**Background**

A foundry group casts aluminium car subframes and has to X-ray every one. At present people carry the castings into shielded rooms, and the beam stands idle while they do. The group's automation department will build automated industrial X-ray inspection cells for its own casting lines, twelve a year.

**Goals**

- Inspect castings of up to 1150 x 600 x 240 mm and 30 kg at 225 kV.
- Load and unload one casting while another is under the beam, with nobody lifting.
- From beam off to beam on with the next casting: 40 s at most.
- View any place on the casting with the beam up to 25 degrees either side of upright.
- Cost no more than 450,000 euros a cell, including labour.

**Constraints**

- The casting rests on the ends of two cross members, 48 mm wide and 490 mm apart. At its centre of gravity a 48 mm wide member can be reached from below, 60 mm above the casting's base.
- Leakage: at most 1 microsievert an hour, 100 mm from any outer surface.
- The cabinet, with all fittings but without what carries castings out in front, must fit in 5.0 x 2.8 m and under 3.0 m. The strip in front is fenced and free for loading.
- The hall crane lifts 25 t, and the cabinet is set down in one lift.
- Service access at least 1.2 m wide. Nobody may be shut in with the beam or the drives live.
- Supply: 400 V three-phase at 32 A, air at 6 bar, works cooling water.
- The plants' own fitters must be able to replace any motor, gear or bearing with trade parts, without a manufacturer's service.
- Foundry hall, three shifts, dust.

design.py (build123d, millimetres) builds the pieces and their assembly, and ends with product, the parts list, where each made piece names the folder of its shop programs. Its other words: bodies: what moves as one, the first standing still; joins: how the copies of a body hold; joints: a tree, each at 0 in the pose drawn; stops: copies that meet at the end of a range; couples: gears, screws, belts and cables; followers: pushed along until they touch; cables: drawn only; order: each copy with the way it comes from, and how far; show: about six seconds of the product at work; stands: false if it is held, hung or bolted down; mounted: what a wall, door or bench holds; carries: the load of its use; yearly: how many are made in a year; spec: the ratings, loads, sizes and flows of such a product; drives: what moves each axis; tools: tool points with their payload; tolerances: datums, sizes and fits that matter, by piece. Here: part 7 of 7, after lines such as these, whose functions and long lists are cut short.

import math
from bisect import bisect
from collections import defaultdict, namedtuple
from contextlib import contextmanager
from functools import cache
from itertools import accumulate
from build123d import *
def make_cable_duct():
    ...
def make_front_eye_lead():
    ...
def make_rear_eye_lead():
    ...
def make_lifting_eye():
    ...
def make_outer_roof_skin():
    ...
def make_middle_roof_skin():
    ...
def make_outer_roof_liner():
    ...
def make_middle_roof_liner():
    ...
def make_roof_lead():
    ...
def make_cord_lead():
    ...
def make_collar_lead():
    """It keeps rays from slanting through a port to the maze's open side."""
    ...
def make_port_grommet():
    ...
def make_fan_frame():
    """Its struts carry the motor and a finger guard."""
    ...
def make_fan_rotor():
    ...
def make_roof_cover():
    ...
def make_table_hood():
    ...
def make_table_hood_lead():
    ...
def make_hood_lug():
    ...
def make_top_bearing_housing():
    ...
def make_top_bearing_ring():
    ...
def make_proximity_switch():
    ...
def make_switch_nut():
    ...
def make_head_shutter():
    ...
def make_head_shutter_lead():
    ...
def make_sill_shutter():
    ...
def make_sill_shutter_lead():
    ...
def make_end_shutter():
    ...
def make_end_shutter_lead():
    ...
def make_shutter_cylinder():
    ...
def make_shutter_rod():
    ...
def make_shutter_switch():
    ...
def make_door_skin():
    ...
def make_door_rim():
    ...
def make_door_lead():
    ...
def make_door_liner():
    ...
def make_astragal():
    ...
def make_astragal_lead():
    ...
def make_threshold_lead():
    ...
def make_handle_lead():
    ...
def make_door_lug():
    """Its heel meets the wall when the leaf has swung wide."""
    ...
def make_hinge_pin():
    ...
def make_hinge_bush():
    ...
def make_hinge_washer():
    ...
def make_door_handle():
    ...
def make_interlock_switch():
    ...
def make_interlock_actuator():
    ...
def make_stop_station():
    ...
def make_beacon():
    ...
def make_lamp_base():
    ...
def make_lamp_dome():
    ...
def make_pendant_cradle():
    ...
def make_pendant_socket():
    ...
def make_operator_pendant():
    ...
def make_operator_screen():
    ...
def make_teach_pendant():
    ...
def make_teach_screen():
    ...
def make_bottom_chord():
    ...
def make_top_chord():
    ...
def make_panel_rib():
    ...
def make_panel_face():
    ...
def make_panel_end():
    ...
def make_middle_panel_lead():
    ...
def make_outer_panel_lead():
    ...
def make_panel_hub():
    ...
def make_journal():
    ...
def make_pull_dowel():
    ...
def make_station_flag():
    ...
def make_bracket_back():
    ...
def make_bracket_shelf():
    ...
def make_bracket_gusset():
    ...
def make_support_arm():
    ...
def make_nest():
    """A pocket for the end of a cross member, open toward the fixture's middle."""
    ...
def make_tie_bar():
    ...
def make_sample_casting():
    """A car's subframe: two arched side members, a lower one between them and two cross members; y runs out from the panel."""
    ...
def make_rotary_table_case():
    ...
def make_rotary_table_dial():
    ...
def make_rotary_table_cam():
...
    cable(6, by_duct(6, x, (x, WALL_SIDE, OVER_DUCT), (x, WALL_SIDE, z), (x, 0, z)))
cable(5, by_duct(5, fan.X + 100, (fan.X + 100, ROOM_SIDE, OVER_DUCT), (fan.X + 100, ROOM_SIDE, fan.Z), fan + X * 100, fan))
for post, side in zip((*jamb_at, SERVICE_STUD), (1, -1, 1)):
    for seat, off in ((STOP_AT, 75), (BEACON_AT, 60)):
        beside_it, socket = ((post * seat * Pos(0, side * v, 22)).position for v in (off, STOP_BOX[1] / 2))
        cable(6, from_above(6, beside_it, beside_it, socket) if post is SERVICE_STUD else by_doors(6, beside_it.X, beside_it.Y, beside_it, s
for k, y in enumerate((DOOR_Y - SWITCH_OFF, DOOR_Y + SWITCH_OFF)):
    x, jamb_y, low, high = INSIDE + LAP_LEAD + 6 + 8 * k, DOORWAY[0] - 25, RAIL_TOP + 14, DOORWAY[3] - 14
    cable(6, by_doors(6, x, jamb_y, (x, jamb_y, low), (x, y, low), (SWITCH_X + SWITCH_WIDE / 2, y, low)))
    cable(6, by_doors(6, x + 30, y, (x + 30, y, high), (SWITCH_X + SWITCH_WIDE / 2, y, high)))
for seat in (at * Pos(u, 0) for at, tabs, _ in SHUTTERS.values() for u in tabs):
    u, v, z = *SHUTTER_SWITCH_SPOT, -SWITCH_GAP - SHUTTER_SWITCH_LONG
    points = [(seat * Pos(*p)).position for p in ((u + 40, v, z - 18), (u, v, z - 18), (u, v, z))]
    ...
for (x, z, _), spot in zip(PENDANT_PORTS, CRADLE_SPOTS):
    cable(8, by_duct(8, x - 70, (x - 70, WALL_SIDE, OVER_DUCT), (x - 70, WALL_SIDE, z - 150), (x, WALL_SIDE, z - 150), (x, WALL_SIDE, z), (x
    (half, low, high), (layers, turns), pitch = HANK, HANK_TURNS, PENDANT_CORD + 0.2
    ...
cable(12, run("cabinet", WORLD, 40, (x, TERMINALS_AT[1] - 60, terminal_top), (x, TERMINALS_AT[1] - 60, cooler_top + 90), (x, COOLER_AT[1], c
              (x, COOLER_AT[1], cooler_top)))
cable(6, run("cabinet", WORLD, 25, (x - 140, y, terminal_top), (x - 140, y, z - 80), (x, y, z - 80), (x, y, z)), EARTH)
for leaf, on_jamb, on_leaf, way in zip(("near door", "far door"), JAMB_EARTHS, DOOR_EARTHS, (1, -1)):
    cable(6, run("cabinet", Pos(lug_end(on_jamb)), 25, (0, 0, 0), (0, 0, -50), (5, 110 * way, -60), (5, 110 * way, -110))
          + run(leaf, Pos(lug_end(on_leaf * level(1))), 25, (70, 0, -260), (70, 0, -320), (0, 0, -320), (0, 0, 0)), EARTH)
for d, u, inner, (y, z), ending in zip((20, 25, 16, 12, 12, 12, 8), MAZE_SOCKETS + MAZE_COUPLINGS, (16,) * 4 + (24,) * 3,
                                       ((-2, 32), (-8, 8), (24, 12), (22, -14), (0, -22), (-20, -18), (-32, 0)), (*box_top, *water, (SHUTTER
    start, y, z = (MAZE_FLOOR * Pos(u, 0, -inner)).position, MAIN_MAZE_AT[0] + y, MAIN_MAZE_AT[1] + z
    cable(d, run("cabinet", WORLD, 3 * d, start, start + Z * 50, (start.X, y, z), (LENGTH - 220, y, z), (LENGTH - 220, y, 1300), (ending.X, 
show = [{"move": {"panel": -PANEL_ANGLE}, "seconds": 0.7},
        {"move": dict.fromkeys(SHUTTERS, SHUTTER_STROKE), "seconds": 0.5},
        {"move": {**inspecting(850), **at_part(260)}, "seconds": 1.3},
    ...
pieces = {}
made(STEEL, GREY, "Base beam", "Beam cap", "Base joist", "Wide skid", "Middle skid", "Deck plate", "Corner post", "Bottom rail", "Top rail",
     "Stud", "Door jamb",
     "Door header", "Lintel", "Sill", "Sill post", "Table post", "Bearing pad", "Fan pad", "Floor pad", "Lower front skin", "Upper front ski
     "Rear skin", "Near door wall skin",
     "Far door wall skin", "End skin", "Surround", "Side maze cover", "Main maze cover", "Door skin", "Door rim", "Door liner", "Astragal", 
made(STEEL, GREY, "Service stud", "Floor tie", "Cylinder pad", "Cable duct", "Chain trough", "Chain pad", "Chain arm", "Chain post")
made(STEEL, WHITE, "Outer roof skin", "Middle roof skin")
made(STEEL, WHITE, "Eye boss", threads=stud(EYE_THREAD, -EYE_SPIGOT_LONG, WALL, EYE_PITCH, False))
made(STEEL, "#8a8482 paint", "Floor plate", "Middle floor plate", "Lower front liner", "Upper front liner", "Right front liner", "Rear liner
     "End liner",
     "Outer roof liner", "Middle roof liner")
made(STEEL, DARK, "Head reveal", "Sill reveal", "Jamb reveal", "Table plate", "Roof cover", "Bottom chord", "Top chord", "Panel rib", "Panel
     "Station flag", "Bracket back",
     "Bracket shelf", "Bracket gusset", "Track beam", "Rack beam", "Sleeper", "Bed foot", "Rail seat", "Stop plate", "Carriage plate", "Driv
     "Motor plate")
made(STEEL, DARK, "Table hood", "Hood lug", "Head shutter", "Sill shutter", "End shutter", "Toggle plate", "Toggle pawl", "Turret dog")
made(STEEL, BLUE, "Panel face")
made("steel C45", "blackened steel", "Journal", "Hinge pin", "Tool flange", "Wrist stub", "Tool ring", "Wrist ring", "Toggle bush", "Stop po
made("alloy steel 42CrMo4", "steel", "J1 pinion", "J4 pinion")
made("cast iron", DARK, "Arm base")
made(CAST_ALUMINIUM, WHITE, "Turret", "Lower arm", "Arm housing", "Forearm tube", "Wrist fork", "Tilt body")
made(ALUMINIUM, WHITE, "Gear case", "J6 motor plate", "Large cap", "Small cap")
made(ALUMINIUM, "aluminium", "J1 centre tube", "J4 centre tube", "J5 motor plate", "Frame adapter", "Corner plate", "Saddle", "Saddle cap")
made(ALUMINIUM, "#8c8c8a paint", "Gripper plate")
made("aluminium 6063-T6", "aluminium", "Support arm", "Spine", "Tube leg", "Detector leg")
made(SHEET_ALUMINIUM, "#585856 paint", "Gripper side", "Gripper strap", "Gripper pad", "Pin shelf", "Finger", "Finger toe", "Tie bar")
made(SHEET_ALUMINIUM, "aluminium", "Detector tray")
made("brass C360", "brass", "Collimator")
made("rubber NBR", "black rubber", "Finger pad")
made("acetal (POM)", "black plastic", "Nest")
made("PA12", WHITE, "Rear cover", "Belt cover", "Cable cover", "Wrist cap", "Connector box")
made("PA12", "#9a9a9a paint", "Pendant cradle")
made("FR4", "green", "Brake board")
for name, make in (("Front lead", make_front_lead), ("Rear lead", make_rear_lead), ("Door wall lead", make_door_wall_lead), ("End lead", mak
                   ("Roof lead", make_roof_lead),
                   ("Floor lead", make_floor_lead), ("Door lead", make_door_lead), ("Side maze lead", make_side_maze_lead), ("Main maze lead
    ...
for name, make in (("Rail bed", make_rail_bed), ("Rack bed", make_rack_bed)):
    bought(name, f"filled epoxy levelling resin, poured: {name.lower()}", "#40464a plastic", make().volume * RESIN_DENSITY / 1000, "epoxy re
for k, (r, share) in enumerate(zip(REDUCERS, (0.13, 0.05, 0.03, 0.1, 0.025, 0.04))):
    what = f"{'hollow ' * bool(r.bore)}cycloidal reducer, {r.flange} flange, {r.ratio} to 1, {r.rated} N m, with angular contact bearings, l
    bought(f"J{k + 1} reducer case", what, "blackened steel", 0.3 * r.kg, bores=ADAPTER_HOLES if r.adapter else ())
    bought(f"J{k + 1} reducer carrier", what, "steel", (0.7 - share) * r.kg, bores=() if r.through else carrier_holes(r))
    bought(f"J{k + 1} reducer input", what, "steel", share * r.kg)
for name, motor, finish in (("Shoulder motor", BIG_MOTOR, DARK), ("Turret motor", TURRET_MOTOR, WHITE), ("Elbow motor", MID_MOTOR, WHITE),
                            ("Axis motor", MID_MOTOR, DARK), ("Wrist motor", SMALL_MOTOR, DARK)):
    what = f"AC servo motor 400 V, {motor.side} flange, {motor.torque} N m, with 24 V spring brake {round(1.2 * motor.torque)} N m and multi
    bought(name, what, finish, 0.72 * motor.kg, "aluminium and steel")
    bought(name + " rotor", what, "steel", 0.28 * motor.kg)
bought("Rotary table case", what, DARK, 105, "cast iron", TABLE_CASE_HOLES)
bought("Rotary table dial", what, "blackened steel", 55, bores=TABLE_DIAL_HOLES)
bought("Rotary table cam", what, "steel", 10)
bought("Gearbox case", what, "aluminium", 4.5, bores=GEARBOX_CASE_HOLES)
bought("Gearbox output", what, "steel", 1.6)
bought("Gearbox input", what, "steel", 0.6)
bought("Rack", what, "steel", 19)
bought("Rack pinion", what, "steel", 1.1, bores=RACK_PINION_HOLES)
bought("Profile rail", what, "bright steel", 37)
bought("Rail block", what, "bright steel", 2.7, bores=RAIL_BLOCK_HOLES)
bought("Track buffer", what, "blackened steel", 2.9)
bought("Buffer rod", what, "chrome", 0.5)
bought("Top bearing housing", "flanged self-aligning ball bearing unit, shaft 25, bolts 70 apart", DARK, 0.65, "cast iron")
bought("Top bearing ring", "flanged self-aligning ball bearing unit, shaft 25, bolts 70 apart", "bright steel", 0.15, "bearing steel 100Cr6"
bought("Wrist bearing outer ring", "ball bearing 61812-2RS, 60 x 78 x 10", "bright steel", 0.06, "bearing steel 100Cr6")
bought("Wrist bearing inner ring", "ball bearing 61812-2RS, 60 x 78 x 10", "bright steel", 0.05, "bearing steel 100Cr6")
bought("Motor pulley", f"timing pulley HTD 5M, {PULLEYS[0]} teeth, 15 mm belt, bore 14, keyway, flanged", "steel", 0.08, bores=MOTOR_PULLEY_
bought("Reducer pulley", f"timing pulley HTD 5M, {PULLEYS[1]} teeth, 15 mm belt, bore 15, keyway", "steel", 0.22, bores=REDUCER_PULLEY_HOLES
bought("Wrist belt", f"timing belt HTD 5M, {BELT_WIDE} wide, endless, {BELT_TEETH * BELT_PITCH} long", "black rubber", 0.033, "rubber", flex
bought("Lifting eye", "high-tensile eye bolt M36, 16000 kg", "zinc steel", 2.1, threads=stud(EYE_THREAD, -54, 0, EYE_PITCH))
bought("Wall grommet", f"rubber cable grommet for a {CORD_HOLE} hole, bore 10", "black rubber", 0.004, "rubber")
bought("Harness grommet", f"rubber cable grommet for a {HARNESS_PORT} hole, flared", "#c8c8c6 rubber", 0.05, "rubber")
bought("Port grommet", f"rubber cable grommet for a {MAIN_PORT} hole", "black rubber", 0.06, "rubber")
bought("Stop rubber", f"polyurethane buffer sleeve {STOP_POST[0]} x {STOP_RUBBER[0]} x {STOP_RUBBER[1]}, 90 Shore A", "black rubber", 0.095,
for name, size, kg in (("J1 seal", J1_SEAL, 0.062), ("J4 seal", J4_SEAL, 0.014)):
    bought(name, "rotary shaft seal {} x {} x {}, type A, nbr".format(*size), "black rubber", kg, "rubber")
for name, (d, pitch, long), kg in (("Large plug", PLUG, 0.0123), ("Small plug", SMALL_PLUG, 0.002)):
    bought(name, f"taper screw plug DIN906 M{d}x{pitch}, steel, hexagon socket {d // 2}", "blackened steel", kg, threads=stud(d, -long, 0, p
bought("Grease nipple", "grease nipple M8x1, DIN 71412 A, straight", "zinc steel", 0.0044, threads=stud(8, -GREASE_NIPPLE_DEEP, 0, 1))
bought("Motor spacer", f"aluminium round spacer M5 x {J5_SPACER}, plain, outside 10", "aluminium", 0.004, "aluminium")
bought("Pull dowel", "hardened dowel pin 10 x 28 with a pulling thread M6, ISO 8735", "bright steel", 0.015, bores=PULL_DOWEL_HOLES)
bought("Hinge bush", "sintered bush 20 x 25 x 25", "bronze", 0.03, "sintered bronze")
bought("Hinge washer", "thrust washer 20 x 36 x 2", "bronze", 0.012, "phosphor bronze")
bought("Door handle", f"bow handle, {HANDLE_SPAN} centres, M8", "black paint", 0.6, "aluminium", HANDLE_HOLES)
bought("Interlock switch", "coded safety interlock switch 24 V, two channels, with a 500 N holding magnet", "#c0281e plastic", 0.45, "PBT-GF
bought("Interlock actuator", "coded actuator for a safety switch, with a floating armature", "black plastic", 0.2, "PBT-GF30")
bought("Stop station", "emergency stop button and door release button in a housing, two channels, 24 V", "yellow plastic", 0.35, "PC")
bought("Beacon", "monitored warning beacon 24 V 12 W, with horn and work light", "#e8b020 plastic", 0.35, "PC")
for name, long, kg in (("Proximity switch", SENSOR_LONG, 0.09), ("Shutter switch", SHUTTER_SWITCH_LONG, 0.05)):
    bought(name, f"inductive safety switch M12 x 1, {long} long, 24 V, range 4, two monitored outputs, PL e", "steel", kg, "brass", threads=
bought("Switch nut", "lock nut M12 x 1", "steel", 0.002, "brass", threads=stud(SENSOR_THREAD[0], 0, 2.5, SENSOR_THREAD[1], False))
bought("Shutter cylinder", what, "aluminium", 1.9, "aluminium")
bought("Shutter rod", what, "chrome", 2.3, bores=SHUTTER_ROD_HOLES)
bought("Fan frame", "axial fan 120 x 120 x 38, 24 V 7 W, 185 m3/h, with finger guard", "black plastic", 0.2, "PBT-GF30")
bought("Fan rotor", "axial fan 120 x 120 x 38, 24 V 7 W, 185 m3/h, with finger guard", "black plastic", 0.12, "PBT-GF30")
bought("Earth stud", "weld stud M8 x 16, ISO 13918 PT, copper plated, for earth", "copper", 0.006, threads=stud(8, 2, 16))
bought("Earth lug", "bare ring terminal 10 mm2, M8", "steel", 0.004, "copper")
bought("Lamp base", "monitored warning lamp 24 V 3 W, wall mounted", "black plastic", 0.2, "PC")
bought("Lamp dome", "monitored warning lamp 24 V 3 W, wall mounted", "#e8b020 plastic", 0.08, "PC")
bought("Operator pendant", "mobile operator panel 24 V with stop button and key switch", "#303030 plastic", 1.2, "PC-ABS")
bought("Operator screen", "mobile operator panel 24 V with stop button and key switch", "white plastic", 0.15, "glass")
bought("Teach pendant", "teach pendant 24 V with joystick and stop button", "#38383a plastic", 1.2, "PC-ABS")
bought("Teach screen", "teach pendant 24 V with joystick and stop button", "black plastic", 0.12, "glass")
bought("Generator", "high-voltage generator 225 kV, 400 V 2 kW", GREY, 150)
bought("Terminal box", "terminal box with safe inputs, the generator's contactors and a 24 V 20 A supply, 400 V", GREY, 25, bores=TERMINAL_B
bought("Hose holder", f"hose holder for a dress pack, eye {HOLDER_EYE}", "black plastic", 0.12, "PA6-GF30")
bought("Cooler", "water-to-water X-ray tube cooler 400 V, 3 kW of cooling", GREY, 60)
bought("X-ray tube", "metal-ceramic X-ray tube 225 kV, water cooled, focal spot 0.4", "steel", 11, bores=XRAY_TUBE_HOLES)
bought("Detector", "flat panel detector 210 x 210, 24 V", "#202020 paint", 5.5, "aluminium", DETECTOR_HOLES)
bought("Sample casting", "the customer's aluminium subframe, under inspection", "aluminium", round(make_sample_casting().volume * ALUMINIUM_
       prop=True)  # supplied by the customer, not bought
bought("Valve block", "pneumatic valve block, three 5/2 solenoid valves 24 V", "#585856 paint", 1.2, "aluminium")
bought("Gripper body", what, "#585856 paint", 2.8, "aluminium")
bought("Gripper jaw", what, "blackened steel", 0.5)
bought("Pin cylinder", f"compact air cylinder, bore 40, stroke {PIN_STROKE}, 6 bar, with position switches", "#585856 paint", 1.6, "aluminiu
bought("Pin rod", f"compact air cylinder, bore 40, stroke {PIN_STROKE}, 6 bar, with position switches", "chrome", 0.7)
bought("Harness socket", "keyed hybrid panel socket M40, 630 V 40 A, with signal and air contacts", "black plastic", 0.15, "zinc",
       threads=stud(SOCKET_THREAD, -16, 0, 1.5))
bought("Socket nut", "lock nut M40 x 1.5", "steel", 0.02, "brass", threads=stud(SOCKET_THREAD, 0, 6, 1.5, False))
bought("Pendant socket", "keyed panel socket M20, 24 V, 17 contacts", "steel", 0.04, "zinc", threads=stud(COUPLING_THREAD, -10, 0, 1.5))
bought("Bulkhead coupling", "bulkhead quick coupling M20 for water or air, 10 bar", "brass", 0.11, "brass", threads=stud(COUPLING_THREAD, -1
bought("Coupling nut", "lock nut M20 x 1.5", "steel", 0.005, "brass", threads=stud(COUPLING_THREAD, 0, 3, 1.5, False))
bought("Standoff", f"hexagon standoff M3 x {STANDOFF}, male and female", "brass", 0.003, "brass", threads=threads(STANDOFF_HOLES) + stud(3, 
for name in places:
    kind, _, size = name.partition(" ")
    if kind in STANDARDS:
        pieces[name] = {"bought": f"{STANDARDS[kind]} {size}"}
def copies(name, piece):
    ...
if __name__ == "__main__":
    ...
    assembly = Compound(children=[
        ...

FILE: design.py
        *copies("Cord lead", make_cord_lead()),  # Cord lead
        *copies("Port grommet", make_port_grommet()),  # Port grommet
        *copies("Collar lead", make_collar_lead()),  # Collar lead
        *copies("Fan frame", make_fan_frame()),  # Fan frame
        *copies("Fan rotor", make_fan_rotor()),  # Fan rotor
        *copies("Rotary table case", make_rotary_table_case()),  # Rotary table case
        *copies("Rotary table dial", make_rotary_table_dial()),  # Rotary table dial
        *copies("Rotary table cam", make_rotary_table_cam()),  # Rotary table cam
        *copies("Axis motor", make_axis_motor()),  # Axis motor
        *copies("Axis motor rotor", make_axis_motor_rotor()),  # Axis motor rotor
        *copies("Table hood", make_table_hood()),  # Table hood
        *copies("Hood lug", make_hood_lug()),  # Hood lug
        *copies("Table hood lead", make_table_hood_lead()),  # Table hood lead
        *copies("Sill shutter", make_sill_shutter()),  # Sill shutter
        *copies("Sill shutter lead", make_sill_shutter_lead()),  # Sill shutter lead
        *copies("Shutter cylinder", make_shutter_cylinder()),  # Shutter cylinder
        *copies("Shutter rod", make_shutter_rod()),  # Shutter rod
        *copies("Shutter switch", make_shutter_switch()),  # Shutter switch
        *copies("Switch nut", make_switch_nut()),  # Switch nut
        *copies("Head shutter", make_head_shutter()),  # Head shutter
        *copies("Head shutter lead", make_head_shutter_lead()),  # Head shutter lead
        *copies("End shutter", make_end_shutter()),  # End shutter
        *copies("End shutter lead", make_end_shutter_lead()),  # End shutter lead
        *copies("Bottom chord", make_bottom_chord()),  # Bottom chord
        *copies("Panel hub", make_panel_hub()),  # Panel hub
        *copies("Panel rib", make_panel_rib()),  # Panel rib
        *copies("Top chord", make_top_chord()),  # Top chord
        *copies("Station flag", make_station_flag()),  # Station flag
        *copies("Panel end", make_panel_end()),  # Panel end
        *copies("Panel face", make_panel_face()),  # Panel face
        *copies("Middle panel lead", make_middle_panel_lead()),  # Middle panel lead
        *copies("Outer panel lead", make_outer_panel_lead()),  # Outer panel lead
        *copies("Pull dowel", make_pull_dowel()),  # Pull dowel
        *copies("Journal", make_journal()),  # Journal
        *copies("Top bearing housing", make_top_bearing_housing()),  # Top bearing housing
        *copies("Top bearing ring", make_top_bearing_ring()),  # Top bearing ring
        *copies("Proximity switch", make_proximity_switch()),  # Proximity switch
        *copies("Bracket back", make_bracket_back()),  # Bracket back
        *copies("Bracket shelf", make_bracket_shelf()),  # Bracket shelf
        *copies("Bracket gusset", make_bracket_gusset()),  # Bracket gusset
        *copies("Support arm", make_support_arm()),  # Support arm
        *copies("Nest", make_nest()),  # Nest
        *copies("Tie bar", make_tie_bar()),  # Tie bar
        *copies("Sample casting", make_sample_casting()),  # Sample casting
        *copies("Rack beam", make_rack_beam()),  # Rack beam
        *copies("Sleeper", make_sleeper()),  # Sleeper
        *copies("Track beam", make_track_beam()),  # Track beam
        *copies("Bed foot", make_bed_foot()),  # Bed foot
        *copies("Rail seat", make_rail_seat()),  # Rail seat
        *copies("Stop plate", make_stop_plate()),  # Stop plate
        *copies("Track buffer", make_track_buffer()),  # Track buffer
        *copies("Buffer rod", make_buffer_rod()),  # Buffer rod
        *copies("Rack bed", make_rack_bed()),  # Rack bed
        *copies("Rack", make_rack()),  # Rack
        *copies("Rail bed", make_rail_bed()),  # Rail bed
        *copies("Profile rail", make_profile_rail()),  # Profile rail
        *copies("Rail block", make_rail_block()),  # Rail block
        *copies("Carriage plate", make_carriage_plate()),  # Carriage plate
        *copies("Drive bracket", make_drive_bracket()),  # Drive bracket
        *copies("Gearbox case", make_gearbox_case()),  # Gearbox case
        *copies("Gearbox output", make_gearbox_output()),  # Gearbox output
        *copies("Gearbox input", make_gearbox_input()),  # Gearbox input
        *copies("Rack pinion", make_rack_pinion()),  # Rack pinion
        *copies("Generator", make_generator()),  # Generator
        *copies("Cooler", make_cooler()),  # Cooler
        *copies("Terminal box", make_terminal_box()),  # Terminal box
        *copies("Valve block", make_valve_block()),  # Valve block
        *copies("Stop station", make_stop_station()),  # Stop station
        *copies("Beacon", make_beacon()),  # Beacon
        *copies("Hose holder", make_hose_holder()),  # Hose holder
        *copies("J6 motor plate", make_j6_motor_plate()),  # J6 motor plate
        *copies("Wrist motor", make_wrist_motor()),  # Wrist motor
        *copies("Wrist motor rotor", make_wrist_motor_rotor()),  # Wrist motor rotor
        *copies("Tilt body", make_tilt_body()),  # Tilt body
        *copies("J6 reducer case", make_j6_reducer_case()),  # J6 reducer case
        *copies("J6 reducer carrier", make_j6_reducer_carrier()),  # J6 reducer carrier
        *copies("J6 reducer input", make_j6_reducer_input()),  # J6 reducer input
        *copies("Tool flange", make_tool_flange()),  # Tool flange
        *copies("Wrist cap", make_wrist_cap()),  # Wrist cap
        *copies("Wrist fork", make_wrist_fork()),  # Wrist fork
        *copies("J5 reducer case", make_j5_reducer_case()),  # J5 reducer case
        *copies("J5 reducer carrier", make_j5_reducer_carrier()),  # J5 reducer carrier
        *copies("J5 reducer input", make_j5_reducer_input()),  # J5 reducer input
        *copies("Wrist bearing outer ring", make_wrist_bearing_outer_ring()),  # Wrist bearing outer ring
        *copies("Wrist bearing inner ring", make_wrist_bearing_inner_ring()),  # Wrist bearing inner ring
        *copies("Wrist stub", make_wrist_stub()),  # Wrist stub
        *copies("J5 motor plate", make_j5_motor_plate()),  # J5 motor plate
        *copies("Motor pulley", make_motor_pulley()),  # Motor pulley
        *copies("Motor spacer", make_motor_spacer()),  # Motor spacer
        *copies("Reducer pulley", make_reducer_pulley()),  # Reducer pulley
        *copies("Wrist belt", make_wrist_belt()),  # Wrist belt
        *copies("Belt cover", make_belt_cover()),  # Belt cover
        *copies("Cable cover", make_cable_cover()),  # Cable cover
        *copies("Wrist ring", make_wrist_ring()),  # Wrist ring
        *copies("Forearm tube", make_forearm_tube()),  # Forearm tube
        *copies("J4 reducer case", make_j4_reducer_case()),  # J4 reducer case
        *copies("J4 reducer carrier", make_j4_reducer_carrier()),  # J4 reducer carrier
        *copies("J4 reducer input", make_j4_reducer_input()),  # J4 reducer input
        *copies("J4 centre tube", make_j4_centre_tube()),  # J4 centre tube
        *copies("Gear case", make_gear_case()),  # Gear case
        *copies("J4 seal", make_j4_seal()),  # J4 seal
        *copies("J4 pinion", make_j4_pinion()),  # J4 pinion
        *copies("Arm housing", make_arm_housing()),  # Arm housing
        *copies("Small plug", make_small_plug()),  # Small plug
        *copies("Grease nipple", make_grease_nipple_nipple()),  # Grease nipple
        *copies("Stop post", make_stop_post()),  # Stop post
        *copies("J3 reducer case", make_j3_reducer_case()),  # J3 reducer case
        *copies("J3 reducer carrier", make_j3_reducer_carrier()),  # J3 reducer carrier
        *copies("J3 reducer input", make_j3_reducer_input()),  # J3 reducer input
        *copies("Elbow motor", make_elbow_motor()),  # Elbow motor
        *copies("Elbow motor rotor", make_elbow_motor_rotor()),  # Elbow motor rotor
        *copies("Large cap", make_large_cap()),  # Large cap
        *copies("Rear cover", make_rear_cover()),  # Rear cover
        *copies("Turret", make_turret()),  # Turret
        *copies("J1 seal", make_j1_seal()),  # J1 seal
        *copies("J1 reducer case", make_j1_reducer_case()),  # J1 reducer case
        *copies("J1 reducer carrier", make_j1_reducer_carrier()),  # J1 reducer carrier
        *copies("J1 reducer input", make_j1_reducer_input()),  # J1 reducer input
        *copies("J1 centre tube", make_j1_centre_tube()),  # J1 centre tube
        *copies("Turret dog", make_turret_dog()),  # Turret dog
        *copies("Large plug", make_large_plug()),  # Large plug

        *copies("Harness grommet", make_harness_grommet()),  # Harness grommet
        *copies("Turret motor", make_turret_motor()),  # Turret motor
        *copies("Turret motor rotor", make_turret_motor_rotor()),  # Turret motor rotor
        *copies("J1 pinion", make_j1_pinion()),  # J1 pinion
        *copies("J2 reducer case", make_j2_reducer_case()),  # J2 reducer case
        *copies("J2 reducer carrier", make_j2_reducer_carrier()),  # J2 reducer carrier
        *copies("J2 reducer input", make_j2_reducer_input()),  # J2 reducer input
        *copies("Motor plate", make_motor_plate()),  # Motor plate
        *copies("Shoulder motor", make_shoulder_motor()),  # Shoulder motor
        *copies("Shoulder motor rotor", make_shoulder_motor_rotor()),  # Shoulder motor rotor
        *copies("Arm base", make_arm_base()),  # Arm base
        *copies("Standoff", make_standoff()),  # Standoff
        *copies("Brake board", make_brake_board()),  # Brake board
        *copies("Connector box", make_connector_box()),  # Connector box
        *copies("Toggle plate", make_toggle_plate()),  # Toggle plate
        *copies("Toggle pawl", make_toggle_pawl()),  # Toggle pawl
        *copies("Toggle bush", make_toggle_bush()),  # Toggle bush
        *copies("Lower arm", make_lower_arm()),  # Lower arm
        *copies("Stop rubber", make_stop_rubber()),  # Stop rubber
        *copies("Small cap", make_small_cap()),  # Small cap
        *copies("Chain arm", make_chain_arm()),  # Chain arm
        *copies("Chain post", make_chain_post()),  # Chain post
        *copies("Tool ring", make_tool_ring()),  # Tool ring
        *copies("Frame adapter", make_frame_adapter()),  # Frame adapter
        *copies("Spine", make_spine()),  # Spine
        *copies("Tube leg", make_tube_leg()),  # Tube leg
        *copies("Corner plate", make_corner_plate()),  # Corner plate
        *copies("Detector leg", make_detector_leg()),  # Detector leg
        *copies("Saddle", make_saddle()),  # Saddle
        *copies("X-ray tube", make_xray_tube()),  # X-ray tube
        *copies("Saddle cap", make_saddle_cap()),  # Saddle cap
        *copies("Collimator", make_collimator()),  # Collimator
        *copies("Detector tray", make_detector_tray()),  # Detector tray
        *copies("Detector", make_detector()),  # Detector
        *copies("Cable duct", make_cable_duct()),  # Cable duct
        *copies("Middle roof liner", make_middle_roof_liner()),  # Middle roof liner
        *copies("Outer roof liner", make_outer_roof_liner()),  # Outer roof liner
        *copies("Front eye lead", make_front_eye_lead()),  # Front eye lead
        *copies("Rear eye lead", make_rear_eye_lead()),  # Rear eye lead
        *copies("Roof lead", make_roof_lead()),  # Roof lead
        *copies("Middle roof skin", make_middle_roof_skin()),  # Middle roof skin
        *copies("Outer roof skin", make_outer_roof_skin()),  # Outer roof skin
        *copies("Roof cover", make_roof_cover()),  # Roof cover
        *copies("Lifting eye", make_lifting_eye()),  # Lifting eye
        *copies("Interlock switch", make_interlock_switch()),  # Interlock switch
        *copies("Threshold lead", make_threshold_lead()),  # Threshold lead
        *copies("Door liner", make_door_liner()),  # Door liner
        *copies("Door rim", make_door_rim()),  # Door rim
        *copies("Astragal", make_astragal()),  # Astragal
        *copies("Astragal lead", make_astragal_lead()),  # Astragal lead
        *copies("Door lead", make_door_lead()),  # Door lead
        *copies("Door skin", make_door_skin()),  # Door skin
        *copies("Door lug", make_door_lug()),  # Door lug
        *copies("Hinge bush", make_hinge_bush()),  # Hinge bush
        *copies("Door handle", make_door_handle()),  # Door handle
        *copies("Handle lead", make_handle_lead()),  # Handle lead
        *copies("Interlock actuator", make_interlock_actuator()),  # Interlock actuator
        *copies("Hinge washer", make_hinge_washer()),  # Hinge washer
        *copies("Hinge pin", make_hinge_pin()),  # Hinge pin
        *copies("Lamp base", make_lamp_base()),  # Lamp base
        *copies("Lamp dome", make_lamp_dome()),  # Lamp dome
        *copies("Pendant cradle", make_pendant_cradle()),  # Pendant cradle
        *copies("Pendant socket", make_pendant_socket()),  # Pendant socket
        *copies("Operator pendant", make_operator_pendant()),  # Operator pendant
        *copies("Operator screen", make_operator_screen()),  # Operator screen
        *copies("Teach pendant", make_teach_pendant()),  # Teach pendant
        *copies("Teach screen", make_teach_screen()),  # Teach screen
        *copies("Loader plate", make_loader_plate()),  # Loader plate
        *copies("Gripper plate", make_gripper_plate()),  # Gripper plate
        *copies("Gripper side", make_gripper_side()),  # Gripper side
        *copies("Gripper pad", make_gripper_pad()),  # Gripper pad
        *copies("Gripper strap", make_gripper_strap()),  # Gripper strap
        *copies("Gripper body", make_gripper_body()),  # Gripper body
        *copies("Gripper jaw", make_gripper_jaw()),  # Gripper jaw
        *copies("Finger", make_finger()),  # Finger
        *copies("Finger toe", make_finger_toe()),  # Finger toe
        *copies("Finger pad", make_finger_pad()),  # Finger pad
        *copies("Pin shelf", make_pin_shelf()),  # Pin shelf
        *copies("Pin cylinder", make_pin_cylinder()),  # Pin cylinder
        *copies("Pin rod", make_pin_rod()),  # Pin rod
        *copies("Dowel 8x20", make_dowel(8, 20)),  # Dowel 8x20
        *copies("Dowel 10x28", make_dowel(10, 28)),  # Dowel 10x28
        *copies("Dowel 20x40", make_dowel(20, 40)),  # Dowel 20x40
        *copies("Dowel 12x36", make_dowel(12, 36)),  # Dowel 12x36
        *copies("Nut M8", make_nut(8)),  # Nut M8
        *copies("Nut M10", make_nut(10)),  # Nut M10

        *copies("O-ring 54x1.5", make_o_ring(54, 1.5)),  # O-ring 54x1.5
        *copies("O-ring 118x3", make_o_ring(118, 3)),  # O-ring 118x3
        *copies("Screw M3x6", make_screw(3, 6)),  # Screw M3x6
        *copies("Screw M4x10", make_screw(4, 10)),  # Screw M4x10
        *copies("Screw M4x16", make_screw(4, 16)),  # Screw M4x16
        *copies("Screw M4x25", make_screw(4, 25)),  # Screw M4x25
        *copies("Screw M4x45", make_screw(4, 45)),  # Screw M4x45
        *copies("Screw M5x10", make_screw(5, 10)),  # Screw M5x10
        *copies("Screw M5x14", make_screw(5, 14)),  # Screw M5x14
        *copies("Screw M5x16", make_screw(5, 16)),  # Screw M5x16
        *copies("Screw M5x20", make_screw(5, 20)),  # Screw M5x20
        *copies("Screw M5x35", make_screw(5, 35)),  # Screw M5x35
        *copies("Screw M5x45", make_screw(5, 45)),  # Screw M5x45
        *copies("Screw M5x50", make_screw(5, 50)),  # Screw M5x50
        *copies("Screw M5x60", make_screw(5, 60)),  # Screw M5x60
        *copies("Screw M6x18", make_screw(6, 18)),  # Screw M6x18
        *copies("Screw M6x20", make_screw(6, 20)),  # Screw M6x20
        *copies("Screw M6x25", make_screw(6, 25)),  # Screw M6x25
        *copies("Screw M6x45", make_screw(6, 45)),  # Screw M6x45
        *copies("Screw M6x60", make_screw(6, 60)),  # Screw M6x60
        *copies("Screw M8x10", make_screw(8, 10)),  # Screw M8x10
        *copies("Screw M8x20", make_screw(8, 20)),  # Screw M8x20
        *copies("Screw M8x22", make_screw(8, 22)),  # Screw M8x22
        *copies("Screw M8x25", make_screw(8, 25)),  # Screw M8x25
        *copies("Screw M8x30", make_screw(8, 30)),  # Screw M8x30
        *copies("Screw M8x35", make_screw(8, 35)),  # Screw M8x35
        *copies("Screw M8x45", make_screw(8, 45)),  # Screw M8x45
        *copies("Screw M8x70", make_screw(8, 70)),  # Screw M8x70
        *copies("Screw M8x80", make_screw(8, 80)),  # Screw M8x80
        *copies("Screw M8x85", make_screw(8, 85)),  # Screw M8x85
        *copies("Screw M8x110", make_screw(8, 110)),  # Screw M8x110
        *copies("Screw M10x25", make_screw(10, 25)),  # Screw M10x25
        *copies("Screw M10x30", make_screw(10, 30)),  # Screw M10x30
        *copies("Screw M10x35", make_screw(10, 35)),  # Screw M10x35
        *copies("Screw M10x40", make_screw(10, 40)),  # Screw M10x40
        *copies("Screw M10x45", make_screw(10, 45)),  # Screw M10x45
        *copies("Screw M10x80", make_screw(10, 80)),  # Screw M10x80
        *copies("Screw M12x25", make_screw(12, 25)),  # Screw M12x25
        *copies("Screw M12x35", make_screw(12, 35)),  # Screw M12x35
        *copies("Screw M12x40", make_screw(12, 40)),  # Screw M12x40
        *copies("Screw M12x45", make_screw(12, 45)),  # Screw M12x45
        *copies("Screw M12x55", make_screw(12, 55)),  # Screw M12x55
        *copies("Screw M16x25", make_screw(16, 25)),  # Screw M16x25
        *copies("Screw M16x30", make_screw(16, 30)),  # Screw M16x30
        *copies("Screw M16x40", make_screw(16, 40)),  # Screw M16x40
        *copies("Screw M16x50", make_screw(16, 50)),  # Screw M16x50
        *copies("Screw M16x55", make_screw(16, 55)),  # Screw M16x55
        *copies("Screw M16x70", make_screw(16, 70)),  # Screw M16x70
        *copies("Screw M20x60", make_screw(20, 60)),  # Screw M20x60
        *copies("Screw M20x70", make_screw(20, 70)),  # Screw M20x70
        *copies("Setscrew M4x5", make_setscrew(4, 5)),  # Setscrew M4x5
        *copies("Setscrew M4x10", make_setscrew(4, 10)),  # Setscrew M4x10
        *copies("Setscrew M6x6", make_setscrew(6, 6)),  # Setscrew M6x6
        *copies("Setscrew M6x10", make_setscrew(6, 10)),  # Setscrew M6x10
        *copies("Setscrew M6x16", make_setscrew(6, 16)),  # Setscrew M6x16
        *copies("Setscrew M8x12", make_setscrew(8, 12)),  # Setscrew M8x12
        *copies("Setscrew M10x16", make_setscrew(10, 16)),  # Setscrew M10x16
        *copies("Washer M6", make_washer(6)),  # Washer M6
        *copies("Washer M8", make_washer(8)),  # Washer M8
    ])

product = {
    "name": "Robot X-ray inspection cell with two industrial robot arms",
    "yearly": 12,
    "pieces": pieces,
    "bodies": bodies,
    "joins": joins,
    "joints": joints,
    "stops": stops,
    "couples": couples,
    "followers": followers,
    "drives": drives,
    "tools": tools,
    "cables": cables,
    "order": order,
    "show": show,
    "carries": [{"on": nests, "newtons": 300} for nests in fixtures],
    # The programs ream these pin holes piece by piece, and the fitter passes the reamer through both
    "tolerances": {"together": [["Arm base", "Loader plate"], ["Arm base", "Carriage plate"], ["Turret", "Motor plate"]]},
    "stands": False,
    "mounted": [*skids, loader_plate],  # the plate is anchored; the cabinet stands on its skids by its weight
    "spec": {"grams": 19_650_000, "volts": 400, "watts": 15000},
}
